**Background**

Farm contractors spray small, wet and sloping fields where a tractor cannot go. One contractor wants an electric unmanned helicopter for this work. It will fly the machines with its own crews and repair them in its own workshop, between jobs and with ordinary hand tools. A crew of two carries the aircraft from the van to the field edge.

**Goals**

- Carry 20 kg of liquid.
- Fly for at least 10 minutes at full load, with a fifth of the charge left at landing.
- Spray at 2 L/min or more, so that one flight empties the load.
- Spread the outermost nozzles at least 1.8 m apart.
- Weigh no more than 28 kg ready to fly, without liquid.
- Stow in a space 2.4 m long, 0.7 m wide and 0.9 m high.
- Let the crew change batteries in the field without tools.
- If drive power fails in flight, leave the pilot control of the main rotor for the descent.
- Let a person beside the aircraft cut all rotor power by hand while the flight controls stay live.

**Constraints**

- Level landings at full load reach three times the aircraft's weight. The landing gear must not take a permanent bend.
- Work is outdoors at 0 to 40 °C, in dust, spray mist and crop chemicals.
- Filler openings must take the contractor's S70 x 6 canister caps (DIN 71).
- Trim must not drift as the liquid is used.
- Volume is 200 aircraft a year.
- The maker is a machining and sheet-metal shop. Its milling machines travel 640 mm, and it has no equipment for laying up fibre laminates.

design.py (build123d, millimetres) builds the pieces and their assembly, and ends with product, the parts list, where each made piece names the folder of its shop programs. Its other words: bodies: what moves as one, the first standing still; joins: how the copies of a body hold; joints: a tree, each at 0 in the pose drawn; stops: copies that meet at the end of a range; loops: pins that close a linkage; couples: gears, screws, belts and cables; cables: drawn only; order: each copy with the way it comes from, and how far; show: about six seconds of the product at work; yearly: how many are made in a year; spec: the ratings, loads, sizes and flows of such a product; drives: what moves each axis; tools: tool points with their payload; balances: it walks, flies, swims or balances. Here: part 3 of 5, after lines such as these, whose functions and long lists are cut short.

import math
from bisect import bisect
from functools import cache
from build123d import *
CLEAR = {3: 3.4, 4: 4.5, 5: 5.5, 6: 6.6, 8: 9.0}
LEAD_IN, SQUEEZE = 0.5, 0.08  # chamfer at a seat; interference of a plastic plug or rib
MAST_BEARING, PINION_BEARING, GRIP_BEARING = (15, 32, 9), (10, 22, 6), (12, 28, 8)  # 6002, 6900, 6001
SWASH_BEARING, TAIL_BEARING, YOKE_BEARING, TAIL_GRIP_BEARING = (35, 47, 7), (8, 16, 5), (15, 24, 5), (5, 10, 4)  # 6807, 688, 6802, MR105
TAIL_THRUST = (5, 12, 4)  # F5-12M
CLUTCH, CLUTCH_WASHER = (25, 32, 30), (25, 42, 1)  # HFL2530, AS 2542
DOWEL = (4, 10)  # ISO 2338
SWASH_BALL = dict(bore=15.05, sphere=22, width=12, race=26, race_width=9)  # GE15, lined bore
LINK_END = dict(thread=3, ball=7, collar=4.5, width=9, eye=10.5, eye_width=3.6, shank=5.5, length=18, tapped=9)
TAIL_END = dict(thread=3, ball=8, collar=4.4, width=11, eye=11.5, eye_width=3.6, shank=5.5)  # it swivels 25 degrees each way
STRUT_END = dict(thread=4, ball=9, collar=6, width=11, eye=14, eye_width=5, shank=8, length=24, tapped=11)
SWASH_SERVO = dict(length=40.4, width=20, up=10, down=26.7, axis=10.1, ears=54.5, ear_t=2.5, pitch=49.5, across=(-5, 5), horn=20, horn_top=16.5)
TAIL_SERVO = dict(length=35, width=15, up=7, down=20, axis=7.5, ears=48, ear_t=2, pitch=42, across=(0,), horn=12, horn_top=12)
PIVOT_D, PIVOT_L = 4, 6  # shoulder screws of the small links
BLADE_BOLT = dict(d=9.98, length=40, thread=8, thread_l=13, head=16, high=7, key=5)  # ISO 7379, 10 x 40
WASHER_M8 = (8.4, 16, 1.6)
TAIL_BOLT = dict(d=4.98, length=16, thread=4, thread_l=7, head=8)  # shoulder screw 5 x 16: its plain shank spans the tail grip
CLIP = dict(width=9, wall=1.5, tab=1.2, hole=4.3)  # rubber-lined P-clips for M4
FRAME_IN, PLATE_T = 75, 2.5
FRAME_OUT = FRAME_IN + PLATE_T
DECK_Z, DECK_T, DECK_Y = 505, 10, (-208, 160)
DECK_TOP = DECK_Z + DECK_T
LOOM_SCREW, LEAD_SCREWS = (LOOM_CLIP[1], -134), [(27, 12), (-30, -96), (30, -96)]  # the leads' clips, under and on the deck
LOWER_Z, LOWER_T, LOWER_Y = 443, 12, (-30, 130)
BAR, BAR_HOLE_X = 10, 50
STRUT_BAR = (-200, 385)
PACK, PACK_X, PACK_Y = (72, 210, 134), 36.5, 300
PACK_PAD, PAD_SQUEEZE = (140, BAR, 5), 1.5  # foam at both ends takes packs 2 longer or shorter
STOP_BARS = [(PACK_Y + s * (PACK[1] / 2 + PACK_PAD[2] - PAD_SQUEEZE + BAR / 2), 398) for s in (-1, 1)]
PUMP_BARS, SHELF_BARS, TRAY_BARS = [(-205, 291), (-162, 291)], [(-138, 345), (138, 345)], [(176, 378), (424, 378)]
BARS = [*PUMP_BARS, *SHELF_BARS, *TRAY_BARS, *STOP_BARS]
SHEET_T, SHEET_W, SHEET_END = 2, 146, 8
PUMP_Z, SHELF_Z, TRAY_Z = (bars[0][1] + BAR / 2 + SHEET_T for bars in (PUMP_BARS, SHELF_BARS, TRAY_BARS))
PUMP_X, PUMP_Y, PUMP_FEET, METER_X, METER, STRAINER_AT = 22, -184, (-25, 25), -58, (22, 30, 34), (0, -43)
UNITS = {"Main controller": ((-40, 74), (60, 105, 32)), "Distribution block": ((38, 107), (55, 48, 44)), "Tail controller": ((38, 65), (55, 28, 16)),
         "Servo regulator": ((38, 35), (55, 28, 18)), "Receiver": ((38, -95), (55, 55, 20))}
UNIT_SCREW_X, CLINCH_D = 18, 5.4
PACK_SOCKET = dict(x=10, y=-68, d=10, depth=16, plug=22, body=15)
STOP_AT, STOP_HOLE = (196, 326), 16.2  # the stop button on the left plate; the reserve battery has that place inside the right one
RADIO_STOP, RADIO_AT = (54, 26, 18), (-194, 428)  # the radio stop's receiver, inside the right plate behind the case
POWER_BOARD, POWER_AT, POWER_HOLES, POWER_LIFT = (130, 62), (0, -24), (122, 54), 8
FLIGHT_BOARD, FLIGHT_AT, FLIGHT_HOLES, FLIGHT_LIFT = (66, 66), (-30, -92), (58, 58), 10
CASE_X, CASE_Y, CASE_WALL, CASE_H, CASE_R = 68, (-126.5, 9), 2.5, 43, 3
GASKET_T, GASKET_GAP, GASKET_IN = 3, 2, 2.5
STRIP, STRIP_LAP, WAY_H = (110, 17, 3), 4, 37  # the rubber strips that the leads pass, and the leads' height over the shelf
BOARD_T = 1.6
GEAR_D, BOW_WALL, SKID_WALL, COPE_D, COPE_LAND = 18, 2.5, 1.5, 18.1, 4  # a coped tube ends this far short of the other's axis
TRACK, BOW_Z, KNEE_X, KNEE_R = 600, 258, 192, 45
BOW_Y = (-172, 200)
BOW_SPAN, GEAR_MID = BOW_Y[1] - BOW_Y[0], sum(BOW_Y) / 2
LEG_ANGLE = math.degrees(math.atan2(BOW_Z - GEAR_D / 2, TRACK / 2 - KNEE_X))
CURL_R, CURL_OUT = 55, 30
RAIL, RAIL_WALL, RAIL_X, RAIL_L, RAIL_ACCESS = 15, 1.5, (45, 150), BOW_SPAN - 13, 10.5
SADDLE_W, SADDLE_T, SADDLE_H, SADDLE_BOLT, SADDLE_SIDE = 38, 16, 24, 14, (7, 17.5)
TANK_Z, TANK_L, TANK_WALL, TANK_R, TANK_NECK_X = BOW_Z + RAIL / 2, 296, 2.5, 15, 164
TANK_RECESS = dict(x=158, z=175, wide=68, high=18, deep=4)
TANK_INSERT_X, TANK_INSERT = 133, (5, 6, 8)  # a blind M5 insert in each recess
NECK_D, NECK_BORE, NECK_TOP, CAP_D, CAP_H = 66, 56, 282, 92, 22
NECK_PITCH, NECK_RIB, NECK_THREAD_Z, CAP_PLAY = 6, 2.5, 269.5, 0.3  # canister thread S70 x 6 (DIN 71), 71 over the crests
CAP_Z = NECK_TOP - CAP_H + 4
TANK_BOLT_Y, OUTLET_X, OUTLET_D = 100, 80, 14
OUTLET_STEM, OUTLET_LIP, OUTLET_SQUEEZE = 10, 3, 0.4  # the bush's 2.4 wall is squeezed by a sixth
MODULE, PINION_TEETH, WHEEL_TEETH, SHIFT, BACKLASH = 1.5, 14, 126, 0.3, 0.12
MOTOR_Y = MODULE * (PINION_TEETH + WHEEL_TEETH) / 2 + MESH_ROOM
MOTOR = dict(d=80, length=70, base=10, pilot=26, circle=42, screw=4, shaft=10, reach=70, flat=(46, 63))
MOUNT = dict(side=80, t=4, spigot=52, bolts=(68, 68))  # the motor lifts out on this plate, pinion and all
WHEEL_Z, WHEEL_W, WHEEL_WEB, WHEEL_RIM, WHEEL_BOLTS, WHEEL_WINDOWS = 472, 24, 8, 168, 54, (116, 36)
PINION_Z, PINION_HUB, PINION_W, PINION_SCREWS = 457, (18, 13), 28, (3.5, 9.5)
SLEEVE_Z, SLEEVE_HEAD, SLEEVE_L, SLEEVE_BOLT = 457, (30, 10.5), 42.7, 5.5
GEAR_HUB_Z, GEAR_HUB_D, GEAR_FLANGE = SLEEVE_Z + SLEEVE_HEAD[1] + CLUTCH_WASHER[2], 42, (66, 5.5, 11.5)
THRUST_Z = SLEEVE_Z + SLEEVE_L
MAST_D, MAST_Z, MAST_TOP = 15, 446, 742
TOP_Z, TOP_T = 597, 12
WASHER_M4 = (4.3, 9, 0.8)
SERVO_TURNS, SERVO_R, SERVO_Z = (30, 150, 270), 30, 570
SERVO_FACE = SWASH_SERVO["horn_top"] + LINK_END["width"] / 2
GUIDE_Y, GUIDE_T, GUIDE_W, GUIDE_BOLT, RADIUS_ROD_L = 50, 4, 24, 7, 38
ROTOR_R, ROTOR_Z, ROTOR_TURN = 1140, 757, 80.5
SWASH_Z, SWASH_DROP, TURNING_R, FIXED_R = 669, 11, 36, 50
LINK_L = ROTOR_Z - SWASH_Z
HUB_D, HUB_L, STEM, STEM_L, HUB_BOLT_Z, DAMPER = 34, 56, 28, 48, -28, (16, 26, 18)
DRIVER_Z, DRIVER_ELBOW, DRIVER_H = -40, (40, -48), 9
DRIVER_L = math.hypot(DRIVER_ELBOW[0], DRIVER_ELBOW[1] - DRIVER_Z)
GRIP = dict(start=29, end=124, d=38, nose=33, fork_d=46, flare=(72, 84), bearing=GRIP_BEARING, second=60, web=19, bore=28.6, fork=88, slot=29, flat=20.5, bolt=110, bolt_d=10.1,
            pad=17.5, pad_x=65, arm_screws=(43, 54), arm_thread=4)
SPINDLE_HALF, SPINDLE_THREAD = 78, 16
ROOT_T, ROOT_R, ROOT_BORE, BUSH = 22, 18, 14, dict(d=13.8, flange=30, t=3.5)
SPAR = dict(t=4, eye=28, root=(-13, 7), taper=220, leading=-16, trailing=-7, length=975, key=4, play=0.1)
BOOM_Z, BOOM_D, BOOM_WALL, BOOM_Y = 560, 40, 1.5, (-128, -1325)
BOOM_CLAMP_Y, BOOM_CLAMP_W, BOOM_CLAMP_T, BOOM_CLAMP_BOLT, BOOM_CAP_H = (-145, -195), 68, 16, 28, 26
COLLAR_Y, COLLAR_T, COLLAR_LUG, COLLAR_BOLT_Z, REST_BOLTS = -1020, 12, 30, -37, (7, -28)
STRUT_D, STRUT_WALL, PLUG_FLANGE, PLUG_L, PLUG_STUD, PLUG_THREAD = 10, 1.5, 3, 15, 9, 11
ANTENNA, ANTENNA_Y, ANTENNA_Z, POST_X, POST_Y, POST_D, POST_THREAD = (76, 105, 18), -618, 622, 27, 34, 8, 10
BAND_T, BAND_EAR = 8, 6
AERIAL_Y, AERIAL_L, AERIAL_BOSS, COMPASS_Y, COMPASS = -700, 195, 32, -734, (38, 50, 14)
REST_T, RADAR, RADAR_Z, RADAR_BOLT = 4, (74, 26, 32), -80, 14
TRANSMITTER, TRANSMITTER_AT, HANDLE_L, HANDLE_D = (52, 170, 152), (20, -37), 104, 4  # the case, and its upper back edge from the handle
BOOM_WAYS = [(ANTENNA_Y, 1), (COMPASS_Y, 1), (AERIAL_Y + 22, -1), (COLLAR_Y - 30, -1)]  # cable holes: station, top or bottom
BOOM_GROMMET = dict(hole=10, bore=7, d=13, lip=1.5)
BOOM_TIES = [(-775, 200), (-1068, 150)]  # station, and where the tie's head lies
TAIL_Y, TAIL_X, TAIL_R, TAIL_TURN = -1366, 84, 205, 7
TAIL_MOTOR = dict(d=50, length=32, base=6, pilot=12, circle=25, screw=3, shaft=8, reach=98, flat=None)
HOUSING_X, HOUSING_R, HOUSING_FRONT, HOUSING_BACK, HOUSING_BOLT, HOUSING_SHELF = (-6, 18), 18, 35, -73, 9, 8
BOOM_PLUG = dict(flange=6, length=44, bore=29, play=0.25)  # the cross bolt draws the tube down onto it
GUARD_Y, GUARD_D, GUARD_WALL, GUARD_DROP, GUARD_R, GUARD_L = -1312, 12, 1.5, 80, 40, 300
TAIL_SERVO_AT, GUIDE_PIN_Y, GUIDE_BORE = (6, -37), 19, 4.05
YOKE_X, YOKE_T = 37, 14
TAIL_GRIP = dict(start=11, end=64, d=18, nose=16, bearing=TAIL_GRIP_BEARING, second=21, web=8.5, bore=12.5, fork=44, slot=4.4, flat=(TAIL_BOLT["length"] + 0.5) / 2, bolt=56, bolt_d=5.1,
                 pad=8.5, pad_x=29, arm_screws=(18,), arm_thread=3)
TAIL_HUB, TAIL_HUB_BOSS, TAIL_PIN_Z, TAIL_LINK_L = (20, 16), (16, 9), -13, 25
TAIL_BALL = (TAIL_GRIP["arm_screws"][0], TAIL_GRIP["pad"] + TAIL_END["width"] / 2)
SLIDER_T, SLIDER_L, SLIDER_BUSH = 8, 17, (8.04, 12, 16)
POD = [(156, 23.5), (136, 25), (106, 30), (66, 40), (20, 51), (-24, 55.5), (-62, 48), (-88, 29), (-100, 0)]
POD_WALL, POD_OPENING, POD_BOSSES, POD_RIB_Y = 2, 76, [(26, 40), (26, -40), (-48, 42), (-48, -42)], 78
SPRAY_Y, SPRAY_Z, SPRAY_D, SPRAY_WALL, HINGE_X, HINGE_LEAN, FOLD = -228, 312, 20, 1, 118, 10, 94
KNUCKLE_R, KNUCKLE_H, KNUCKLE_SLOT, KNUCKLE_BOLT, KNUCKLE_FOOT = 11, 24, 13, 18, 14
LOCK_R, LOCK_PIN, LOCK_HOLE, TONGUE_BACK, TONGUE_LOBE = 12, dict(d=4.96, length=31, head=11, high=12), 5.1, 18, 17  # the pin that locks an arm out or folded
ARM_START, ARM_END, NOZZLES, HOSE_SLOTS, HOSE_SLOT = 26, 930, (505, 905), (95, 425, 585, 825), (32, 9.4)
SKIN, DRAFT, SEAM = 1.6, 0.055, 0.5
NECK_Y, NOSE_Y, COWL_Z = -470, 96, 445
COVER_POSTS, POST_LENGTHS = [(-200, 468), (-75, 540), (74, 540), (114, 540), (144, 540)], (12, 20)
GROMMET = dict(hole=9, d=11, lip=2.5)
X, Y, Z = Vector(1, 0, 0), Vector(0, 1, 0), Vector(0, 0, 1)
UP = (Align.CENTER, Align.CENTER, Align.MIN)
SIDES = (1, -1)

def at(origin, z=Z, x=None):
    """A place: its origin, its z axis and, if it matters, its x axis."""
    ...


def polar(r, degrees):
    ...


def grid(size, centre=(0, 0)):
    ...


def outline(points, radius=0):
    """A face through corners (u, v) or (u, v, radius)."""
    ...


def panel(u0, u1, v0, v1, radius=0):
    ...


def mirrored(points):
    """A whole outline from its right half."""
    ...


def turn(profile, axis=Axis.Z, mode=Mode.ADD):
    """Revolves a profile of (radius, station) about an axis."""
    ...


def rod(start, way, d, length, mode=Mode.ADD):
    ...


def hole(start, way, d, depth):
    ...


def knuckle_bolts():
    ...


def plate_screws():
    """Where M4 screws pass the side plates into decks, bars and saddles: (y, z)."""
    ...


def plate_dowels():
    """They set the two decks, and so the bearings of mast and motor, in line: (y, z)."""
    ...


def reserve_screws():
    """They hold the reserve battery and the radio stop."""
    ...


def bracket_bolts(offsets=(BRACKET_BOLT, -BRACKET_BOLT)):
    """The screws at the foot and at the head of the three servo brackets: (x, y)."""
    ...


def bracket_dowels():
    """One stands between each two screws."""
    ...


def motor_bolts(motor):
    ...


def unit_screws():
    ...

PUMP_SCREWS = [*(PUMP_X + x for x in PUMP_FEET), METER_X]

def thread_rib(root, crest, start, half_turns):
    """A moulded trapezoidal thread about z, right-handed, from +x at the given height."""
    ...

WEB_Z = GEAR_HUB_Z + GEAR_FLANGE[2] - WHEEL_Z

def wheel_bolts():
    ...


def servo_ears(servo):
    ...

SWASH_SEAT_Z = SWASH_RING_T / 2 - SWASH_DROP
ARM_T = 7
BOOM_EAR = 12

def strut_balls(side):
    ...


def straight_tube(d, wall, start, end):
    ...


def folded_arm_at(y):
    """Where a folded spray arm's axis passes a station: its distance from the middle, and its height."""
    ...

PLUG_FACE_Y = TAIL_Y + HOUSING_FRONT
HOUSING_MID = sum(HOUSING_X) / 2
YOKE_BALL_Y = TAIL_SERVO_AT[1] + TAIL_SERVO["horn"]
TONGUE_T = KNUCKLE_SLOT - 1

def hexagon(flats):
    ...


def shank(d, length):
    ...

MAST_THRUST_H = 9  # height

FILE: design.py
@cache
def thrust_race(size):
    """Balls, cage and shaft washer, in the housing washer's axes."""
    bore, outside, high = size
    with BuildPart() as part:
        turn([(bore / 2 + 0.6, 0.3 * high), (outside / 2 - 0.6, 0.3 * high), (outside / 2 - 0.6, 0.7 * high), (outside / 2 - 0.1, 0.7 * high), (outside / 2 - 0.1, high), (bore / 2, high), (bore / 2, 0.7 * high), (bore / 2 + 0.6, 0.7 * high)])
    return part.part


@cache
def make_swash_ball():
    with BuildPart() as ball:
        Sphere(SWASH_BALL["sphere"] / 2)
        Box(30, 30, SWASH_BALL["width"], mode=Mode.INTERSECT)
        Hole(SWASH_BALL["bore"] / 2)
    return ball.part


@cache
def make_swash_race():
    with BuildPart() as race:
        Cylinder(SWASH_BALL["race"] / 2, SWASH_BALL["race_width"])
        Sphere(SWASH_BALL["sphere"] / 2 + 0.02, mode=Mode.SUBTRACT)
    return race.part


def end_ball(e):
    """A hollow ball with a collar each side; its screw runs along z."""
    with BuildPart() as ball:
        Sphere(e["ball"] / 2)
        Cylinder(e["collar"] / 2, e["width"])
        Hole(e["thread"] / 2 + 0.05)
    return ball.part


def end_eye(e, pivot=None):
    """The eye round that ball; its shank points along x, to a thread or to a pivot boss."""
    with BuildPart() as eye:
        Cylinder(e["eye"] / 2, e["eye_width"])
        turn([(0, 3), (e["eye_width"] / 2 - 0.1, 3), (e["eye_width"] / 2 - 0.1, e["eye"] / 2 + 0.5), (e["shank"] / 2, e["eye"] / 2 + 3), (e["shank"] / 2, pivot or e["length"]), (0, pivot or e["length"])], Axis.X)
        Sphere(e["ball"] / 2 + 0.02, mode=Mode.SUBTRACT)
        if pivot:
            rod((pivot, 0.1 - PIVOT_L / 2, 0), Y, 8, PIVOT_L - 0.2)
            hole((pivot, -PIVOT_L, 0), Y, PIVOT_D, 2 * PIVOT_L)
        else:
            hole((e["length"], 0, 0), -X, e["thread"], e["tapped"])
    return eye.part


def servo_case(s):
    """The ears' underside is z = 0, the output's axis z; the longer end lies at -x."""
    middle = s["axis"] - s["length"] / 2
    with BuildPart() as case:
        extrude(Plane.XY.offset(-s["down"]) * panel(s["axis"] - s["length"], s["axis"], -s["width"] / 2, s["width"] / 2, 2.2), s["down"] + s["up"])
        extrude(panel(middle - s["ears"] / 2, middle + s["ears"] / 2, 1 - s["width"] / 2, s["width"] / 2 - 1, 1.5), s["ear_t"])
        rod((0, 0, s["up"]), Z, 0.65 * s["width"], 1)
        hole((0, 0, s["up"] + 1), -Z, 6, 6)
        for x, y in servo_ears(s):
            hole((x, y, 0), Z, 3.2, s["ear_t"])
    return case.part


def servo_output(s):
    """The splined shaft, tapped for the horn's screw."""
    with BuildPart() as output:
        rod((0, 0, s["up"] - 5), Z, 5.95, s["horn_top"] - s["up"] + 4)
        hole((0, 0, s["horn_top"]), -Z, 3, 7)
    return output.part


def servo_horn(s):
    """It points along x."""
    with BuildPart() as horn:
        with BuildSketch(Plane.XY.offset(s["horn_top"])):
            Circle(5)
            with Locations((s["horn"] / 2, 0)):
                SlotCenterToCenter(s["horn"], 6.5)
        extrude(amount=-3.5)
        hole((s["horn"], 0, 0), Z, 3, s["horn_top"])
        hole((0, 0, 0), Z, 5.95, s["horn_top"] - 1)
        hole((0, 0, 0), Z, 3.2, s["horn_top"])
    return horn.part


def motor_stator(m):
    """The mounting face is z = 0; the shaft leaves toward -z."""
    with BuildPart() as stator:
        turn([(m["shaft"] / 2 + 0.03, -3), (m["pilot"] / 2 - 0.02, -3), (m["pilot"] / 2 - 0.02, 0), (m["d"] / 2 - 3, 0), (m["d"] / 2 - 1, m["base"]), (m["d"] / 2 - 5, m["base"]),
              (m["d"] / 2 - 5, m["length"] - 6), (m["shaft"], m["length"] - 6), (m["shaft"], m["length"] - 4), (m["shaft"] / 2 + 0.03, m["length"] - 4)])
        for x, y in motor_bolts(m):
            hole((x, y, 0), Z, m["screw"], 2.5 * m["screw"])
    return stator.part


def motor_rotor(m):
    """Bell and shaft; the main motor's shaft has a flat, the tail motor's a cross hole."""
    r, top = m["d"] / 2, m["length"]
    with BuildPart() as rotor:
        turn([*shank(m["shaft"], m["reach"])[:3], (m["shaft"] / 2, top - 4), (r - 4.5, top - 4), (r - 4.5, m["base"] + 1), (r, m["base"] + 1), (r, top - 3), (r - 3, top), (0, top)])
        for k in range(6):
            hole((*polar(0.58 * r, 60 * k), top), -Z, 0.36 * r, 4)
        if m["flat"]:
            extrude(Plane.XY.offset(-m["flat"][0]) * panel(m["shaft"] / 2 - 1, 10, -10, 10), m["flat"][0] - m["flat"][1], mode=Mode.SUBTRACT)
        else:
            hole((-10, 0, HOUSING_X[0] - TAIL_X - TAIL_PIN_Z), X, 3, 20)
    return rotor.part


def unit(size, bolts=(), thread=3, corner=3, edge=1):
    """A cased unit that stands on z = 0 and is screwed on from below."""
    with BuildPart() as case:
        extrude(panel(-size[0] / 2, size[0] / 2, -size[1] / 2, size[1] / 2, corner), size[2])
        fillet(case.edges().group_by(Axis.Z)[-1], edge)
        for x in bolts:
            hole((x, 0, 0), Z, thread, 8)
    return case.part


def electronics(name):
    return unit(UNITS[name][1], (-UNIT_SCREW_X, UNIT_SCREW_X))


def make_main_controller():
    size = UNITS["Main controller"][1]
    with BuildPart() as case:
        add(electronics("Main controller"))
        for k in range(-3, 4):  # cooling fins
            extrude(Plane.XY.offset(size[2]) * panel(7 * k - 2.2, 7 * k + 2.2, -size[1], size[1]), -10, mode=Mode.SUBTRACT)
    return case.part


def make_antenna():
    with BuildPart() as case:
        extrude(outline(mirrored([(ANTENNA[0] / 2 - 2, -ANTENNA[1] / 2, 19), (ANTENNA[0] / 2 + 1, 0, 250), (ANTENNA[0] / 2 - 2, ANTENNA[1] / 2, 19)])), ANTENNA[2])
        fillet(case.edges().group_by(Axis.Z)[-1], 5)
        for x, y in grid((2 * POST_X, 2 * POST_Y)):
            hole((x, y, 0), Z, CLEAR[3], 4)
            hole((x, y, 4), Z, 6.2, ANTENNA[2])
    return case.part


def make_compass():
    """Its foot is a saddle for the boom, whose axis is y."""
    with BuildPart() as case:
        extrude(Plane.XY.offset(BOOM_D / 2 - 4) * panel(-COMPASS[0] / 2, COMPASS[0] / 2, -COMPASS[1] / 2, COMPASS[1] / 2, 2), COMPASS[2])
        hole((0, -COMPASS[1], 0), Y, BOOM_D + 0.1, 2 * COMPASS[1])
        hole((0, 0, 0), Z, BOOM_GROMMET["d"] + 1, BOOM_D / 2 + BOOM_GROMMET["lip"] + 0.5)
    return case.part


def make_aerial():
    with BuildPart() as whip:
        turn([(0, -8), (2.5, -8), (2.5, 0), (6, 0), (6.5, 35), (5.5, 90), (2.5, AERIAL_L), (0, AERIAL_L)])
    return whip.part


def make_stub_aerial():
    """Its foot is a saddle for the right skid's front curl, whose axis is y."""
    with BuildPart() as stub:
        turn([(0, 3), (9, 3), (9, 11), (6, 12), (6, 18), (9, 20), (9, 46), (6, 52), (0, 52)])
        hole((0, -10, 0), Y, GEAR_D + 0.1, 20)
    return stub.part


def make_transmitter():
    """The pilot's transmitter, parked on a hook by its handle, which lies along y; its face is +x."""
    (deep, wide, high), (back, top) = TRANSMITTER, TRANSMITTER_AT
    with BuildPart() as case:
        extrude(Plane.YZ.offset(back) * outline(mirrored([(wide / 2, top - high, 6), (wide / 2, top - 14, 4), (wide / 2 - 22, top, 4)])), deep)
        chamfer(case.faces().sort_by(Axis.X)[-1].edges(), 3)
        rod((0, -HANDLE_L / 2 - 2, 0), Y, HANDLE_D, HANDLE_L + 4)
        rod((back + 24, -10, top + 3), Y, 9, 90)  # the folded aerial
        extrude(Plane.XY.offset(top) * panel(back + 12, back + 34, -16, 16, 4), 9)
        for s in SIDES:
            rod((0, s * HANDLE_L / 2, 0), (back + 4, 0, top - 14), 3, 62)
            stick = Vector(back + deep, s * 46, top - 66)
            turn([(0, 0), (29, 0), (27, 3), (23, 3), (23, 1), (2, 1), (2, 14), (4.5, 14), (4.5, 28), (0, 28)], Axis(stick, X))
            for y, z in ((68, -24), (44, -16), (18, -22)):
                turn([(0, 0), (4.5, 0), (4.5, 4), (1.5, 4), (2.2, 20), (0, 20)], Axis((back + deep, s * y, top + z), X))
            for x in (11, 29):
                turn([(0, -8), (4.5, -8), (4.5, 3), (1.5, 3), (2.2, 16), (0, 16)], Axis((back + x, s * (wide / 2 - 11), top - 7), (0, s * 0.54, 0.84)))
    return case.part


def make_pump():
    """Motor along x, diaphragm head at -x, on a rubber foot."""
    with BuildPart() as pump:
        extrude(panel(-34, 34, -14, 14, 4), 10)
        turn([(0, -46), (17, -46), (21, -42), (21, -16), (19, -16), (19, 42), (15, 45), (0, 45)], Axis((0, 0, 24), X))
        rod((-30, 0, 30), Y, 8, 27)
        rod((-30, 0, 24), Z, 8, 28)
        for x in PUMP_FEET:
            hole((x, 0, 0), Z, 4, 8)
    return pump.part


def make_strainer():
    with BuildPart() as bowl:
        turn([(0, -7), (2, -7), (2, 0), (16, 0), (16, 20), (14, 20), (13, 55), (0, 58)])
        rod((0, 0, 34), -Y, 8, 22)
        for s in SIDES:
            rod((s * 6, 0, 34), Y, 8, 22)
    return bowl.part


def make_clinch_nut():
    with BuildPart() as nut:
        turn([(2, -0.9), (CLINCH_D / 2, -0.9), (CLINCH_D / 2, 0), (3.95, 0), (3.95, 2), (2, 2)])
    return nut.part


def make_battery():
    """Its two sockets face up, in reach when the nose is off."""
    k = PACK_SOCKET
    with BuildPart() as pack:
        extrude(panel(-PACK[0] / 2, PACK[0] / 2, -PACK[1] / 2, PACK[1] / 2, 3), PACK[2])
        fillet(pack.edges().group_by(Axis.Z)[-1], 2)
        for s in SIDES:
            hole((s * k["x"], k["y"], PACK[2]), -Z, k["d"], k["depth"] + 1)
    return pack.part


def make_pack_plug():
    k = PACK_SOCKET
    with BuildPart() as plug:
        turn([*shank(k["d"], k["depth"]), (k["body"] / 2, 0), (k["body"] / 2, k["plug"] - 4), (k["body"] / 2 - 2, k["plug"]), (0, k["plug"])])
    return plug.part


def make_pack_pad():
    with BuildPart() as pad:
        Box(*PACK_PAD, align=UP)
    return pad.part


STOP = dict(d=16, collar=20, collar_h=5, head=30, head_h=14, rise=27, travel=4, neck=9.5, nut=20, nut_h=4, deep=28, block=(17.3, 17.8))


def make_stop_body():
    """Its collar stands on z = 0."""
    k = STOP
    with BuildPart() as body:
        Cylinder(k["collar"] / 2, k["collar_h"], align=UP)
        fillet(body.edges().group_by(Axis.Z)[-1], 1.2)
        rod((0, 0, 0), -Z, k["d"], k["neck"])
        hole((0, 0, k["collar_h"]), -Z, k["d"] - 2.6, k["travel"] + 1)
    return body.part


def make_stop_head():
    k = STOP
    with BuildPart() as head:
        rod((0, 0, k["rise"]), -Z, k["head"], k["head_h"])
        fillet(head.edges().group_by(Axis.Z)[-1], k["head_h"] / 2)
        fillet(head.edges().group_by(Axis.Z)[0], 1.5)
        rod((0, 0, k["collar_h"] - 0.8), Z, k["d"] - 2.9, k["rise"] - k["collar_h"] - 2)
    return head.part


def make_stop_contacts():
    k = STOP
    with BuildPart() as contacts:
        extrude(Plane.XY.offset(-k["neck"]) * panel(-k["collar"] / 2, k["collar"] / 2, -k["collar"] / 2, k["collar"] / 2, 2), -6)
        with Locations((0, 0, -k["deep"])):
            Box(*k["block"], k["deep"] - k["neck"], align=UP)
    return contacts.part


def make_cable_tie():
    """Round the boom, whose axis is z."""
    width, thick, head = 4.8, 1.3, (5.6, 8, 7.9)
    with BuildPart() as tie:
        Cylinder(BOOM_D / 2 + thick, width)
        with Locations((BOOM_D / 2 + head[0] / 2, 0)):
            Box(*head)
        Hole(BOOM_D / 2)
    return tie.part


def clip_eye(size):
    """The middle of a clip's loop, from its screw."""
    return 0, size[1], size[0] / 2 + CLIP["wall"]


def p_clip(size):
    """It lies on z = 0, about its screw; the leads pass along x."""
    half, (_, y, r) = CLIP["width"] / 2, clip_eye(size)
    with BuildPart() as clip:
        extrude(outline([(-half, -half, 3), (half, -half, 3), (half, y), (-half, y)]), CLIP["tab"])
        rod((-half, y, r), X, 2 * r, 2 * half)
        hole((-half, y, r), X, size[0], 2 * half)
        Hole(CLIP["hole"] / 2)
    return clip.part


def make_boom_bush():
    """It guards the cables at the boom's mouth."""
    r = (BOOM_D + SQUEEZE) / 2 - BOOM_WALL
    with BuildPart() as bush:
        turn([(r - 1.2, -8), (r - 0.5, -8), (r, -6), (r, 0), (BOOM_D / 2, 0), (BOOM_D / 2, 1), (r + 0.5, 2), (r - 0.4, 2), (r - 1.2, 1)])
    return bush.part


def make_boom_grommet():
    """As it lies in the boom's wall; the boom's axis is x."""
    g = BOOM_GROMMET
    with BuildPart(mode=Mode.PRIVATE) as wall:
        straight_tube(BOOM_D, BOOM_WALL, -BOOM_D, BOOM_D)
        hole((0, 0, 0), Z, g["hole"], BOOM_D)
    with BuildPart() as grommet:
        straight_tube(BOOM_D + 2 * g["lip"], BOOM_WALL + 2 * g["lip"], -BOOM_D, BOOM_D)
        rod((0, 0, 0), Z, g["d"], BOOM_D, Mode.INTERSECT)
        hole((0, 0, 0), Z, g["bore"], BOOM_D)
        add(wall.part, mode=Mode.SUBTRACT)
    return grommet.part


def make_slot_grommet():
    """It lines a hose slot of a spray arm, whose axis is x."""
    r, lip = SPRAY_D / 2, 1.2
    with BuildPart(mode=Mode.PRIVATE) as wall:
        straight_tube(SPRAY_D, SPRAY_WALL, -HOSE_SLOT[0], HOSE_SLOT[0])
        with BuildSketch():
            SlotOverall(*HOSE_SLOT)
        extrude(amount=SPRAY_D, mode=Mode.SUBTRACT)
    with BuildPart() as grommet:
        straight_tube(SPRAY_D + 2, SPRAY_WALL + 1.8, -HOSE_SLOT[0], HOSE_SLOT[0])
        with BuildSketch():
            SlotOverall(*[size + 2 * lip for size in HOSE_SLOT])
            SlotOverall(*[size - 2 * lip for size in HOSE_SLOT], mode=Mode.SUBTRACT)
        extrude(amount=r + 2, mode=Mode.INTERSECT)
        add(wall.part, mode=Mode.SUBTRACT)
    return grommet.part

def make_nozzle_body():
    """Clamp, anti-drip valve and inlet tee; the tube's axis is x."""
    with BuildPart() as body:
        rod((-9, 0, 0), X, SPRAY_D + 8, 18)
        rod((0, 0, 22), -Z, 14, 84)
        rod((-14, 0, 19), X, 6, 28)
        turn([(0, 0), (9, 0), (9, -14), (13, -14), (13, -32), (10, -35), (0, -35)], Axis((0, 0, -40), X))
        hole((-20, 0, 0), X, SPRAY_D, 40)
    return body.part


def make_nozzle_cap():
    with BuildPart() as cap:
        turn([(0, -62), (12, -62), (13, -76), (7, -82), (5, -92), (0, -92)])
        extrude(Plane.XY.offset(-66) * panel(-17, 17, -2, 2), -10)
        hole((0, 0, -92), Z, 1.2, 8)
    return cap.part


def make_tank_cap():
    """It screws on an S70 x 6 canister neck; the hole in its crown is the vent."""
    skirt = NECK_D / 2 + NECK_RIB + CAP_PLAY
    with BuildPart() as cap:
        Cylinder(CAP_D / 2, CAP_H, align=UP)
        fillet(cap.edges().group_by(Axis.Z)[-1], 4)
        hole((0, 0, 0), Z, 2 * skirt, CAP_H - 4)
        for rib in thread_rib(skirt, skirt - NECK_RIB, NECK_THREAD_Z - CAP_Z - 2.17, 2):  # drawn tight, flank on flank
            add(rib)
        turn([(skirt + 2, 0), (CAP_D / 2 - 2, 0), (CAP_D / 2 - 2, CAP_H - 4), (skirt + 2, CAP_H - 4)], mode=Mode.SUBTRACT)
        hole((0, 0, 0), Z, 1.5, CAP_H)
    return cap.part


def make_tank_insert():
    with BuildPart() as insert:
        rod((0, 0, 0), -Z, *TANK_INSERT[1:])
        Hole(TANK_INSERT[0] / 2)
    return insert.part


def make_tank_outlet():
    """A push-in elbow under the tank's floor; its barb catches over the bush."""
    r, top = OUTLET_STEM / 2, TANK_WALL + 1.5
    with BuildPart() as elbow:
        turn([(0, top + 1.5), (r - 0.6, top + 1.5), (r + 0.4, top), (r, top), (r, -OUTLET_LIP), (8, -OUTLET_LIP), (8, -OUTLET_LIP - 2), (6, -OUTLET_LIP - 2), (6, -30), (0, -30)])
        rod((0, 0, -24), -X, 8, 20)
        hole((0, 0, -27), Z, 6, 40)
        hole((0, 0, -24), -X, 5.5, 20)
    return elbow.part


def make_outlet_bush():
    bore, r = (OUTLET_STEM - OUTLET_SQUEEZE) / 2, (OUTLET_D + OUTLET_SQUEEZE) / 2
    with BuildPart() as bush:
        turn([(bore, -OUTLET_LIP), (10, -OUTLET_LIP), (10, 0), (r, 0), (r, TANK_WALL + 0.1), (r + 0.4, TANK_WALL + 0.1), (r - 0.8, TANK_WALL + 1.5), (bore, TANK_WALL + 1.5)])
    return bush.part


def make_tube_plug():
    with BuildPart() as plug:
        r = (SPRAY_D + SQUEEZE) / 2 - SPRAY_WALL
        turn([(0, -12), (r - 1, -12), (r, -10), (r, 0), (SPRAY_D / 2, 0), (SPRAY_D / 2 - 1, 3), (0, 3)])
    return plug.part


@cache
def standoff(d, flats, length, stud):
    """Male and female; the stud points to -z."""
    with BuildPart() as post:
        extrude(hexagon(flats), length)
        turn([*shank(d, stud), (0, 0)])
        hole((0, 0, length), -Z, d, min(length - 1, 10))
    return post.part


def make_board_damper():
    with BuildPart() as bobbin:
        turn([*shank(3, 7), (3.5, 0), (3.5, FLIGHT_LIFT), (0, FLIGHT_LIFT)])
        hole((0, 0, FLIGHT_LIFT), -Z, 3, 5)
    return bobbin.part


GROMMET_L = 2 * GROMMET["lip"] + SKIN


def make_grommet():
    """Its inner lip is a cone, so that it pushes in from outside."""
    lip, r, groove = GROMMET["lip"], GROMMET["d"] / 2, GROMMET["hole"] / 2
    with BuildPart() as grommet:
        turn([(2.1, 0), (groove - 0.5, 0), (groove + 0.6, lip), (groove, lip), (groove, lip + SKIN), (r, lip + SKIN), (r, GROMMET_L), (2.1, GROMMET_L)])
    return grommet.part


def make_battery_strap():
    half, low, high = PACK_X + PACK[0] / 2 + 0.5, -SHEET_T, PACK[2]
    with BuildPart() as strap:
        extrude(Plane.XZ * panel(-half - 1.2, half + 1.2, low - 1.2, high + 1.2, 1.2), 12.5, both=True)
        extrude(Plane.XZ * panel(-half, half, low, high), 12.5, both=True, mode=Mode.SUBTRACT)
    return strap.part


@cache
def threaded_rod(d, length):
    with BuildPart() as part:
        rod((0, 0, 0), -Z, d, length)
    return part.part


# ================================================================ places
def driven(point, way):
    """A screw whose head bears at a point and whose shank goes the given way."""
    return at(point, -Vector(way))


def point(frame, *local):
    return (frame * Pos(*local)).position


def heading(frame, way):
    return point(frame, *way) - frame.position


def lying(origin, way=X):
    """A round piece along a way."""
    return at(origin, way)


FLIP = Rot(180, 0, 0)
ALONG_X = at((0, 0, 0), X, Y)
ROTOR = Pos(0, 0, ROTOR_Z) * Rot(0, 0, ROTOR_TURN)
SPINNING = Rot(0, 0, ROTOR_TURN)
HEADS = [ROTOR * Rot(0, 0, 180 * k) for k in range(2)]
SWASH = Pos(0, 0, SWASH_Z)
FIXED = Pos(0, 0, SWASH_Z - SWASH_DROP)
UNIT_FRAMES = [Rot(0, 0, a) for a in SERVO_TURNS]
SERVOS = [u * at((SERVO_R, SERVO_FACE, SERVO_Z), -Y, Z) for u in UNIT_FRAMES]
MOTOR_AT = Pos(0, MOTOR_Y, DECK_TOP + MOUNT["t"])
PINION_TURN = -90 + 180 / PINION_TEETH + (90 - ROTOR_TURN) * WHEEL_TEETH / PINION_TEETH  # a gap of the pinion meets a tooth of the wheel
PINION_AT = Pos(0, MOTOR_Y, PINION_Z) * Rot(0, 0, PINION_TURN)
TAIL = Pos(0, TAIL_Y, BOOM_Z)
TAIL_ROTOR = TAIL * at((TAIL_X, 0, 0), X, (0, *polar(1, 90 - TAIL_TURN)))
TAIL_ARMS = [TAIL_ROTOR * Rot(0, 0, 90 * k) for k in range(4)]
TAIL_SERVO_FRAME = TAIL * at((*TAIL_SERVO_AT, 0), Z, Y)
TANKS = [Pos(0, 0, TANK_Z) * Rot(0, 0, a) for a in (0, 180)]
HINGE_AXIS = Vector(0, *polar(1, 90 - HINGE_LEAN))
KNUCKLES = [at((s * HINGE_X, SPRAY_Y, SPRAY_Z), s * HINGE_AXIS, s * X) for s in SIDES]
FOLDS = [Pos(), KNUCKLES[1] * Rot(0, 0, -FOLD) * KNUCKLES[1].inverse()]
SPRAY_ARMS = [fold * at((s * HINGE_X, SPRAY_Y, SPRAY_Z), Z, s * X) for fold, s in zip(FOLDS, SIDES)]
SKIDS = [at((s * TRACK / 2, GEAR_MID, GEAR_D / 2), (s * math.sin(math.radians(LEG_ANGLE)), 0, math.cos(math.radians(LEG_ANGLE))), s * Y) for s in SIDES]
SADDLES = [at((s * (FRAME_IN - SADDLE_T / 2), y, BOW_Z), X, Y) for y in BOW_Y for s in SIDES]
BANDS = [ANTENNA_Y + POST_Y, ANTENNA_Y - POST_Y]
COLLAR = at((0, COLLAR_Y, BOOM_Z), -Y, X)
REST = COLLAR * Pos(0, 0, COLLAR_T / 2)
HOOK_X, HOOK_Z = folded_arm_at(COLLAR_Y - COLLAR_T / 2 - REST_T)
HANGING = (Pos(HOOK_X - 4.5, COLLAR_Y - COLLAR_T / 2 - REST_T / 2, HOOK_Z - SPRAY_D / 2 - 1.5 + HANDLE_D / 2)
           * Rot(0, math.degrees(math.atan2(TRANSMITTER_AT[0] + TRANSMITTER[0] / 2, TRANSMITTER[2] / 2 - TRANSMITTER_AT[1])), 0))
HORNS = [*(p * Rot(0, 0, -90) for p in SERVOS), TAIL_SERVO_FRAME]
BALL_HALF = LINK_END["width"] / 2

# ball links: each end is (centre, the way out along its screw)
SERVO_LINKS = [((point(s, 0, -SWASH_SERVO["horn"], SERVO_FACE), heading(s, Z)), (point(FIXED * u, FIXED_R, 0, 0), heading(u, X))) for s, u in zip(SERVOS, UNIT_FRAMES)]
PITCH_LINKS = [((point(h, 0, -TURNING_R, -LINK_L), heading(h, -Y)), (point(h, 0, -TURNING_R, 0), heading(h, -X))) for h in HEADS]
YOKE_LINK = tuple((point(TAIL, x, YOKE_BALL_Y, TAIL_SERVO["horn_top"] + BALL_HALF), Z) for x in (TAIL_SERVO_AT[0], YOKE_X + YOKE_T / 2))
RADIUS_LINK = ((point(FIXED, -RADIUS_ROD_L, GUIDE_Y - BALL_HALF, 0), -Y), (point(FIXED, 0, GUIDE_Y - BALL_HALF, 0), Y))
LINKS = [*SERVO_LINKS, *PITCH_LINKS, YOKE_LINK, RADIUS_LINK]
LINK_ENDS = [at(a[0], a[1], b[0] - a[0]) for link in LINKS for a, b in (link, link[::-1])]
ROD_IN = LINK_END["length"] - 8
DRIVER_ARMS = [h * Pos(0, 0, DRIVER_Z) * Rot(0, math.degrees(math.atan2(DRIVER_Z - DRIVER_ELBOW[1], DRIVER_ELBOW[0])), 0) for h in HEADS]
DRIVER_BALLS = [h * at((TURNING_R, 0, -LINK_L), X, Z) for h in HEADS]
DRIVER_LEAN = math.degrees(math.atan2(DRIVER_ELBOW[0] - TURNING_R, LINK_L + DRIVER_ELBOW[1]))
TAIL_BALLS = [a * at((*TAIL_BALL, 0), Y, -Z) for a in TAIL_ARMS]
STRUTS = [(a, b, (b - a).normalized()) for a, b in map(strut_balls, SIDES)]
STRUT_ENDS = [(centre, way * k, s * X) for (a, b, way), s in zip(STRUTS, SIDES) for centre, k in ((a, 1), (b, -1))]
GRIP_STACK = GRIP["second"] + GRIP_BEARING[2]
TAIL_STACK = TAIL_GRIP["second"] + TAIL_GRIP_BEARING[2]
TAIL_SPINDLE_L = TAIL_STACK + 1 + TAIL_THRUST[2] - TAIL_HUB[0] / 2
POSTS = [(s, y, z, POST_LENGTHS[k > 0]) for s in SIDES for k, (y, z) in enumerate(COVER_POSTS)]
SHELF_SCREWS = lambda bars, z: [driven((s * BAR_HOLE_X, y, z), -Z) for y, _ in bars for s in SIDES]
LID_Z = SHELF_Z + CASE_H + GASKET_GAP
DECK_CLIPS = [at((*LOOM_SCREW, DECK_Z), -Z, -Y), *[at((x, y, DECK_TOP), Z, -x * Y) for x, y in LEAD_SCREWS]]
STOP_FRAME = at((-FRAME_OUT, *STOP_AT), -X, Y)
NOSE_POSTS = [p for p in POSTS if p[1] > NOSE_Y]
SCREWED_POSTS = [p for p in POSTS if p[1] < NOSE_Y]

PLACES = {
    # frame
    "Side plate": [at((x, 0, 0), X, Y) for x in (FRAME_IN, -FRAME_OUT)],
    "Main deck": [Pos(0, 0, DECK_Z)],
    "Lower deck": [Pos(0, 0, LOWER_Z)],
    "Cross bar": [Pos(0, y, z) for y, z in (*BARS, STRUT_BAR)],
    "Frame screw": [driven((s * FRAME_OUT, y, z), -s * X) for s in SIDES for y, z in plate_screws()],
    "Frame dowel": [at((s * (FRAME_OUT - DOWEL[1]), y, z), s * X) for s in SIDES for y, z in plate_dowels()],
    "Pump shelf": [Pos(0, 0, PUMP_Z - SHEET_T)],
    "Equipment shelf": [Pos(0, 0, SHELF_Z - SHEET_T)],
    "Battery tray": [Pos(0, 0, TRAY_Z - SHEET_T)],
    "Shelf screw": SHELF_SCREWS(PUMP_BARS, PUMP_Z) + SHELF_SCREWS(SHELF_BARS[1:], SHELF_Z) + SHELF_SCREWS(TRAY_BARS, TRAY_Z),
    # landing gear
    "Leg bow": [Pos(0, y, BOW_Z) for y in BOW_Y],
    "Skid": SKIDS,
    "Tank rail": [Pos(s * x, GEAR_MID, BOW_Z) for s in SIDES for x in RAIL_X],
    "Leg saddle": SADDLES,
    "Leg cap": [p * FLIP for p in SADDLES],
    "Leg screw": [p * driven((s * SADDLE_BOLT, -12, 0), Y) for p in SADDLES for s in SIDES],
    "Stub aerial": [Pos(point(SKIDS[0], BOW_SPAN / 2 + 20, 2 * CURL_R, 0))],
    # main drive
    "Mast": [Pos(0, 0, MAST_Z) * SPINNING],
    "Mast bearing inner": [Pos(0, 0, z - MAST_BEARING[2]) for z in (LOWER_Z + LOWER_T, TOP_Z + TOP_T)],
    "Mast thrust housing washer": [Pos(0, 0, THRUST_Z + MAST_THRUST_H) * FLIP],
    "Clutch sleeve": [Pos(0, 0, SLEEVE_Z) * SPINNING],
    "Clutch": [Pos(0, 0, GEAR_HUB_Z)],
    "Clutch washer": [Pos(0, 0, z) for z in (GEAR_HUB_Z - CLUTCH_WASHER[2], GEAR_HUB_Z + CLUTCH[2])],
    "Gear hub": [Pos(0, 0, GEAR_HUB_Z) * SPINNING],
    "Main gear": [Pos(0, 0, WHEEL_Z) * SPINNING],
    "Gear washer": [SPINNING * Pos(x, y, WHEEL_Z + WEB_Z + WHEEL_WEB) for x, y in wheel_bolts()],
    "Gear screw": [SPINNING * driven((x, y, WHEEL_Z + WEB_Z + WHEEL_WEB + WASHER_M4[2]), -Z) for x, y in wheel_bolts()],
    "Mast bolt": [SPINNING * driven((13.5, 0, SLEEVE_Z + SLEEVE_BOLT), -X), ROTOR * driven((STEM / 2, 0, HUB_BOLT_Z), -X)],
    "Mast nut": [SPINNING * at((-13.5, 0, SLEEVE_Z + SLEEVE_BOLT), -X, Y), ROTOR * at((-STEM / 2, 0, HUB_BOLT_Z), -X, Y)],
    "Mast collar": [Pos(0, 0, TOP_Z + TOP_T) * SPINNING],
    "Collar screw": [Pos(0, 0, TOP_Z + TOP_T) * SPINNING * driven((11.5, 5, 6.25), -Y)],
    "Main stator": [MOTOR_AT],
    "Main bell": [MOTOR_AT * Rot(0, 0, PINION_TURN)],
    "Motor mount": [Pos(0, MOTOR_Y, DECK_TOP)],
    "Motor screw": [driven((x, MOTOR_Y + y, DECK_TOP - MOUNT["t"]), Z) for x, y in motor_bolts(MOTOR)],
    "Mount screw": [MOTOR_AT * Pos(x, y, 0) for x, y in grid(MOUNT["bolts"])],
    "Pinion": [PINION_AT],
    "Pinion screw": [PINION_AT * driven((MOTOR["shaft"] / 2 + 4, 0, z), -X) for z in PINION_SCREWS],
    "Pinion bearing inner": [Pos(0, MOTOR_Y, LOWER_Z + LOWER_T - PINION_BEARING[2])],
    # tower and swashplate
    "Servo bracket": SERVOS,
    "Top block": [Pos(0, 0, TOP_Z)],
    "Tower dowel": [at((x, y, z - way * DOWEL[1] / 2), way * Z) for x, y in bracket_dowels() for z, way in ((DECK_TOP, -1), (TOP_Z, 1))],
    "Tower screw": [driven((x, y, z), way) for z, way in ((DECK_Z, Z), (TOP_Z + TOP_T, -Z)) for x, y in bracket_bolts()],
    "Swash servo": SERVOS,
    "Swash spline": HORNS[:3],
    "Swash horn": HORNS[:3],
    "Servo screw": [p * driven((x, y, s["ear_t"]), -Z) for p, s in (*[(p, SWASH_SERVO) for p in SERVOS], (TAIL_SERVO_FRAME, TAIL_SERVO)) for x, y in servo_ears(s)],
    "Spline screw": [p * Pos(0, 0, s["horn_top"]) for p, s in zip(HORNS, [SWASH_SERVO] * 3 + [TAIL_SERVO])],
    "Swash ball": [SWASH],
    "Swash race": [SWASH],
    "Turning ring": [SWASH * SPINNING],
    "Fixed ring": [FIXED],
    "Swash bearing inner": [SWASH * Pos(0, 0, SWASH_SEAT_Z - SWASH_BEARING[2])],
    "Swash post": [at((0, GUIDE_Y + GUIDE_T, TOP_Z), -Y, X)],
    "Post screw": [driven((s * GUIDE_BOLT, GUIDE_Y + GUIDE_T, TOP_Z + TOP_T / 2), -Y) for s in SIDES],
    "Link eye": LINK_ENDS,
    "Link ball": LINK_ENDS,
    "Link rod": [p * driven((ROD_IN, 0, 0), X) for p in LINK_ENDS[:10:2]],
    "Short rod": [p * driven((ROD_IN, 0, 0), X) for p in LINK_ENDS[10::2]],
    "Horn screw": [LINK_ENDS[k] * Pos(0, 0, BALL_HALF) for k in (0, 2, 4, 10, 12)],
    "Ball screw": [p * Pos(0, 0, BALL_HALF) for p in (*[LINK_ENDS[k] for k in (1, 3, 5, 6, 7, 8, 9, 11)], *DRIVER_BALLS, LINK_ENDS[13])],
    # rotor head
    "Rotor hub": [ROTOR],
    "Spindle": [ROTOR * ALONG_X],
    "Head damper": [h * lying((HUB_L / 2 - DAMPER[2], 0, 0)) for h in HEADS],
    "Damper sleeve": [h * lying((HUB_L / 2, 0, 0)) for h in HEADS],
    "Head shim": [h * lying((HUB_L / 2, 0, 0)) for h in HEADS],
    "Blade grip": HEADS,
    "Grip bearing inner": [h * lying((x, 0, 0)) for h in HEADS for x in (GRIP["start"], GRIP["second"])],
    "Grip shim": [h * lying((GRIP_STACK, 0, 0)) for h in HEADS],
    "Grip thrust housing washer": [h * lying((GRIP_STACK + 1, 0, 0)) for h in HEADS],
    "Spindle washer": [h * lying((SPINDLE_HALF, 0, 0)) for h in HEADS],
    "Spindle screw": [h * driven((SPINDLE_HALF + 4, 0, 0), -X) for h in HEADS],
    "Pitch arm": HEADS,
    "Arm screw": [h * driven((x, -GRIP["pad"] - ARM_T, 0), Y) for h in HEADS for x in GRIP["arm_screws"]],
    "Driver arm": DRIVER_ARMS,
    "Driver link": [p * Rot(0, -DRIVER_LEAN, 0) for p in DRIVER_BALLS],
    "Driver ball": DRIVER_BALLS,
    "Pivot screw": [*[a * at(p, way) for a in DRIVER_ARMS for p, way in (((0, STEM / 2, 0), Y), ((DRIVER_L, PIVOT_L / 2, 0), -Y))],
                    *[a * lying((TAIL_BALL[0] - PIVOT_L / 2, TAIL_BALL[1], -TAIL_LINK_L)) for a in TAIL_ARMS]],
    "Blade spar": [h * Pos(GRIP["bolt"], 0, -SPAR["t"] / 2) for h in HEADS],
    "Main blade": [h * Pos(GRIP["bolt"], 0, 0) for h in HEADS],
    "Blade underside": [h * Pos(GRIP["bolt"], 0, 0) for h in HEADS],
    "Root bush": [h * Pos(GRIP["bolt"], 0, ROOT_T / 2) for h in HEADS],
    "Root washer": [h * Pos(GRIP["bolt"], 0, -ROOT_T / 2) * FLIP for h in HEADS],
    "Blade bolt": [h * Pos(GRIP["bolt"], 0, GRIP["flat"] - BLADE_BOLT["length"]) for h in HEADS],
    "Blade washer": [h * Pos(GRIP["bolt"], 0, -GRIP["flat"]) * FLIP for h in HEADS],
    "Blade nut": [h * Pos(GRIP["bolt"], 0, -GRIP["flat"] - WASHER_M8[2]) * FLIP for h in HEADS],
    # tail boom
    "Tail boom": [Pos(0, 0, BOOM_Z)],
    "Boom bush": [at((0, BOOM_Y[0], BOOM_Z), Y)],
    "Boom grommet": [at((0, y, BOOM_Z), way * Z, Y) for y, way in BOOM_WAYS],
    "Cable tie": [at((0, y, BOOM_Z), Y, (polar(1, a)[0], 0, polar(1, a)[1])) for y, a in BOOM_TIES],
    "Boom saddle": [at((0, y, BOOM_Z), Y, X) for y in BOOM_CLAMP_Y],
    "Boom cap": [at((0, y, BOOM_Z), -Y, X) for y in BOOM_CLAMP_Y],
    "Boom bolt": [Pos(s * BOOM_CLAMP_BOLT, y, BOOM_Z + BOOM_EAR) for y in BOOM_CLAMP_Y for s in SIDES],
    "Clocking screw": [Pos(0, BOOM_CLAMP_Y[0], BOOM_Z + BOOM_CAP_H)],
    "Strut collar": [COLLAR],
    "Strut collar screw": [COLLAR * driven((12, COLLAR_BOLT_Z, 0), -X)],
    "Strut": [at(a + way * (STRUT_END["length"] + PLUG_FLANGE), way.cross(X), way) for a, _, way in STRUTS],
    "Strut plug": [at(c + way * (STRUT_END["length"] + PLUG_FLANGE), -way) for c, way, _ in STRUT_ENDS],
    "Strut stud": [driven(c + way * (STRUT_END["length"] - PLUG_STUD), way) for c, way, _ in STRUT_ENDS],
    "Strut eye": [at(c, out - way * way.dot(out), way) for c, way, out in STRUT_ENDS],
    "Strut ball": [at(c, out) for c, _, out in STRUT_ENDS],
    "Strut front screw": [at(c + out * STRUT_END["width"] / 2, out) for c, _, out in STRUT_ENDS[::2]],
    "Strut rear screw": [at(c + out * STRUT_END["width"] / 2, out) for c, _, out in STRUT_ENDS[1::2]],
    "Boom rest": [REST],
    "Rest screw": [REST * Pos(s * REST_BOLTS[0], REST_BOLTS[1], REST_T) for s in SIDES],
    "Radar": [REST * Pos(0, RADAR_Z, REST_T)],
    "Radar screw": [REST * driven((s * RADAR_BOLT, RADAR_Z, 0), Z) for s in SIDES],
    "Band half": [at((0, y, BOOM_Z), s * Y, X) for y in BANDS for s in SIDES] + [at((0, AERIAL_Y, BOOM_Z), -Y, X)],
    "Aerial band": [at((0, AERIAL_Y, BOOM_Z), Y, X)],
    "Band screw": [driven((s * POST_X, y, BOOM_Z - BAND_EAR), Z) for y in BANDS for s in SIDES],
    "Aerial screw": [Pos(s * POST_X, AERIAL_Y, BOOM_Z + BAND_EAR) for s in SIDES],
    "Antenna post": [Pos(s * POST_X, y, BOOM_Z + BAND_EAR) for y in BANDS for s in SIDES],
    "Antenna": [Pos(0, ANTENNA_Y, ANTENNA_Z)],
    "Antenna screw": [Pos(s * POST_X, y, ANTENNA_Z + 4) for y in BANDS for s in SIDES],
    "Compass": [Pos(0, COMPASS_Y, BOOM_Z)],
    "Aerial": [at((0, AERIAL_Y, BOOM_Z - AERIAL_BOSS), -Z)],
    "Transmitter": [HANGING],
    # tail drive
    "Boom plug": [at((0, PLUG_FACE_Y, BOOM_Z), Y, X)],
    "Tail housing": [TAIL],
    "Plug screw": [driven((HOUSING_MID - 2, PLUG_FACE_Y + BOOM_PLUG["flange"], BOOM_Z + s * HOUSING_BOLT), -Y) for s in SIDES],
    "Tail guard": [Pos(0, GUARD_Y, BOOM_Z)],
    "Guard bolt": [driven((BOOM_D / 2, GUARD_Y, BOOM_Z), -X)],
    "Guard nut": [at((-BOOM_D / 2, GUARD_Y, BOOM_Z), -X)],
    "Tail stator": [TAIL * at((HOUSING_X[0], 0, 0), -X, Y)],
    "Tail bell": [TAIL_ROTOR * Pos(0, 0, HOUSING_X[0] - TAIL_X) * FLIP],
    "Tail motor screw": [TAIL * driven((HOUSING_X[1], y, z), -X) for y, z in motor_bolts(TAIL_MOTOR)],
    "Tail bearing inner": [TAIL * lying((HOUSING_X[1] - TAIL_BEARING[2], 0, 0))],
    "Tail servo": [TAIL_SERVO_FRAME],
    "Tail spline": HORNS[3:],
    "Tail horn": HORNS[3:],
    "Guide pin": [TAIL * lying((HOUSING_X[1] - 10, GUIDE_PIN_Y, 0))],
    "Pitch yoke": [TAIL * Pos(YOKE_X, 0, 0)],
    "Yoke bearing inner": [TAIL * lying((YOKE_X + YOKE_T - YOKE_BEARING[2], 0, 0))],
    "Pitch slider": [TAIL_ROTOR * Pos(0, 0, -TAIL_LINK_L)],
    "Slider bush": [TAIL_ROTOR * Pos(0, 0, SLIDER_T / 2 - SLIDER_L - TAIL_LINK_L)],
    "Tail hub": [TAIL_ROTOR],
    "Tail pin": [TAIL_ROTOR * lying((-8, 0, TAIL_PIN_Z))],
    "Tail grip": [a * FLIP for a in TAIL_ARMS],
    "Tail grip bearing inner": [a * lying((x, 0, 0)) for a in TAIL_ARMS for x in (TAIL_GRIP["start"], TAIL_GRIP["second"])],
    "Tail hub shim": [a * lying((TAIL_HUB[0] / 2, 0, 0)) for a in TAIL_ARMS],
    "Tail grip shim": [a * lying((TAIL_STACK, 0, 0)) for a in TAIL_ARMS],
    "Tail thrust seat": [a * lying((TAIL_STACK + 1, 0, 0)) for a in TAIL_ARMS],
    "Tail spindle": [a * lying((TAIL_HUB[0] / 2, 0, 0)) for a in TAIL_ARMS],
    "Tail link": TAIL_BALLS,
    "Tail ball": TAIL_BALLS,
    "Tail ball screw": [p * Pos(0, 0, TAIL_END["width"] / 2) for p in TAIL_BALLS],
    "Tail blade": [a * Pos(TAIL_GRIP["bolt"], 0, 0) * FLIP for a in TAIL_ARMS],
    "Tail blade bolt": [a * Pos(TAIL_GRIP["bolt"], 0, TAIL_GRIP["flat"] - TAIL_BOLT["length"]) for a in TAIL_ARMS],
    "Tail blade nut": [a * Pos(TAIL_GRIP["bolt"], 0, -TAIL_GRIP["flat"]) * FLIP for a in TAIL_ARMS],
    "Pod right": [TAIL],
    "Pod left": [TAIL],
    "Pod screw": [TAIL * driven((-2, y, z), X) for y, z in POD_BOSSES],
    "Neck ring": [at((0, TAIL_Y + POD[0][0], BOOM_Z), Y), at((0, NECK_Y, BOOM_Z), -Y)],
    # tanks and spray boom
    "Tank": TANKS,
    "Tank cap": [t * Pos(TANK_NECK_X, 0, CAP_Z) for t in TANKS],
    "Tank key": [t * Pos(x, s * TANK_BOLT_Y, 0) for t in TANKS for x in RAIL_X for s in SIDES],
    "Tank insert": [t * at((TANK_INSERT_X, s * (TANK_L / 2 - TANK_RECESS["deep"]), TANK_RECESS["z"]), s * Y) for t in TANKS for s in SIDES],
    "Tank screw": [driven((i * x, j * TANK_BOLT_Y, BOW_Z + RAIL / 2 - RAIL_WALL), Z) for i in SIDES for x in RAIL_X for j in SIDES],
    "Tank outlet": [t * Pos(OUTLET_X, 0, 0) for t in TANKS],
    "Strainer": [at((*STRAINER_AT, SHELF_Z - SHEET_T), -Z, -X)],
    "Clinch nut": [Pos(*STRAINER_AT, SHELF_Z)],
    "Pump": [Pos(PUMP_X, PUMP_Y, PUMP_Z)],
    "Flow meter": [Pos(METER_X, PUMP_Y, PUMP_Z)],
    "Pump screw": [driven((x, PUMP_Y, PUMP_Z - SHEET_T), Z) for x in PUMP_SCREWS],
    "Centre tube": [Pos(0, SPRAY_Y, SPRAY_Z)],
    "Knuckle": KNUCKLES,
    "Knuckle screw": [driven((s * (FRAME_OUT + KNUCKLE_FOOT), y, z), -s * X) for s in SIDES for y, z in knuckle_bolts()],
    "Knuckle nut": [at((s * FRAME_IN, y, z), -s * X, HINGE_AXIS) for s in SIDES for y, z in knuckle_bolts()],
    "Tongue": [f * k for f, k in zip(FOLDS, KNUCKLES)],
    "Friction washer": [k * at((0, 0, s * TONGUE_T / 2), s * Z) for k in KNUCKLES for s in SIDES],
    "Hinge bolt": [at(k.position + HINGE_AXIS * KNUCKLE_H / 2, HINGE_AXIS) for k in KNUCKLES],
    "Hinge nut": [at(k.position - HINGE_AXIS * KNUCKLE_H / 2, -HINGE_AXIS) for k in KNUCKLES],
    "Lock pin": [at(point(k, -LOCK_R, 0, 0) + HINGE_AXIS * KNUCKLE_H / 2, HINGE_AXIS) for k in KNUCKLES],
    "Spray arm": SPRAY_ARMS,
    "Slot grommet": [a * Pos(x, 0, 0) for a in SPRAY_ARMS for x in HOSE_SLOTS],
    "Arm plug": [a * lying((ARM_END, 0, 0)) for a in SPRAY_ARMS],
    "Nozzle body": [a * Pos(x, 0, 0) for a in SPRAY_ARMS for x in NOZZLES] + [Pos(0, SPRAY_Y, SPRAY_Z) * Rot(0, 0, 180)],
    # electrics
    "Battery": [Pos(s * PACK_X, PACK_Y, TRAY_Z) for s in SIDES],
    "Pack plug": [Pos(i * PACK_X + j * PACK_SOCKET["x"], PACK_Y + PACK_SOCKET["y"], TRAY_Z + PACK[2]) for i in (-1, 1) for j in (-1, 1)],
    "Pack pad": [at((0, y + s * BAR / 2, z), s * Y, X) for (y, z), s in zip(STOP_BARS, SIDES)],
    "Stop button": [STOP_FRAME],
    "Stop head": [STOP_FRAME],
    "Stop ring": [STOP_FRAME * Pos(0, 0, -PLATE_T) * FLIP],
    "Stop contacts": [STOP_FRAME],
    "Reserve battery": [at((FRAME_IN, *STOP_AT), -X, Z)],
    "Reserve screw": [driven((FRAME_OUT, y, z), -X) for y, z in reserve_screws()],
    "Radio stop": [at((FRAME_IN, *RADIO_AT), -X, Z)],
    "Battery strap": [Pos(0, PACK_Y, TRAY_Z)],
    "Main controller": [Pos(*UNITS["Main controller"][0], SHELF_Z)],
    "Distribution block": [Pos(*UNITS["Distribution block"][0], SHELF_Z)],
    "Tail controller": [Pos(*UNITS["Tail controller"][0], SHELF_Z)],
    "Servo regulator": [Pos(*UNITS["Servo regulator"][0], SHELF_Z)],
    "Receiver": [Pos(*UNITS["Receiver"][0], SHELF_Z)],
    "Unit screw": [driven((x, y, SHELF_Z - SHEET_T), Z) for x, y in unit_screws()],
    "Power board": [Pos(*POWER_AT, SHELF_Z + POWER_LIFT)],
    "Flight board": [Pos(*FLIGHT_AT, SHELF_Z + FLIGHT_LIFT)],
    "Board post": [Pos(x, y, SHELF_Z) for x, y in grid(POWER_HOLES, POWER_AT)],
    "Board damper": [Pos(x, y, SHELF_Z) for x, y in grid(FLIGHT_HOLES, FLIGHT_AT)],
    "Board nut": [at((x, y, SHELF_Z - SHEET_T), -Z) for x, y in grid(POWER_HOLES, POWER_AT) + grid(FLIGHT_HOLES, FLIGHT_AT)],
    "Board screw": [Pos(x, y, SHELF_Z + lift + BOARD_T) for holes, centre, lift in ((POWER_HOLES, POWER_AT, POWER_LIFT), (FLIGHT_HOLES, FLIGHT_AT, FLIGHT_LIFT)) for x, y in grid(holes, centre)],
    "Case wall": [Pos(0, 0, SHELF_Z)],
    "Front strip": [at((0, CASE_Y[1] + CASE_WALL + STRIP[2], SHELF_Z), -Y, X)],
    "Rear strip": [at((0, CASE_Y[0] - CASE_WALL, SHELF_Z), -Y, X)],
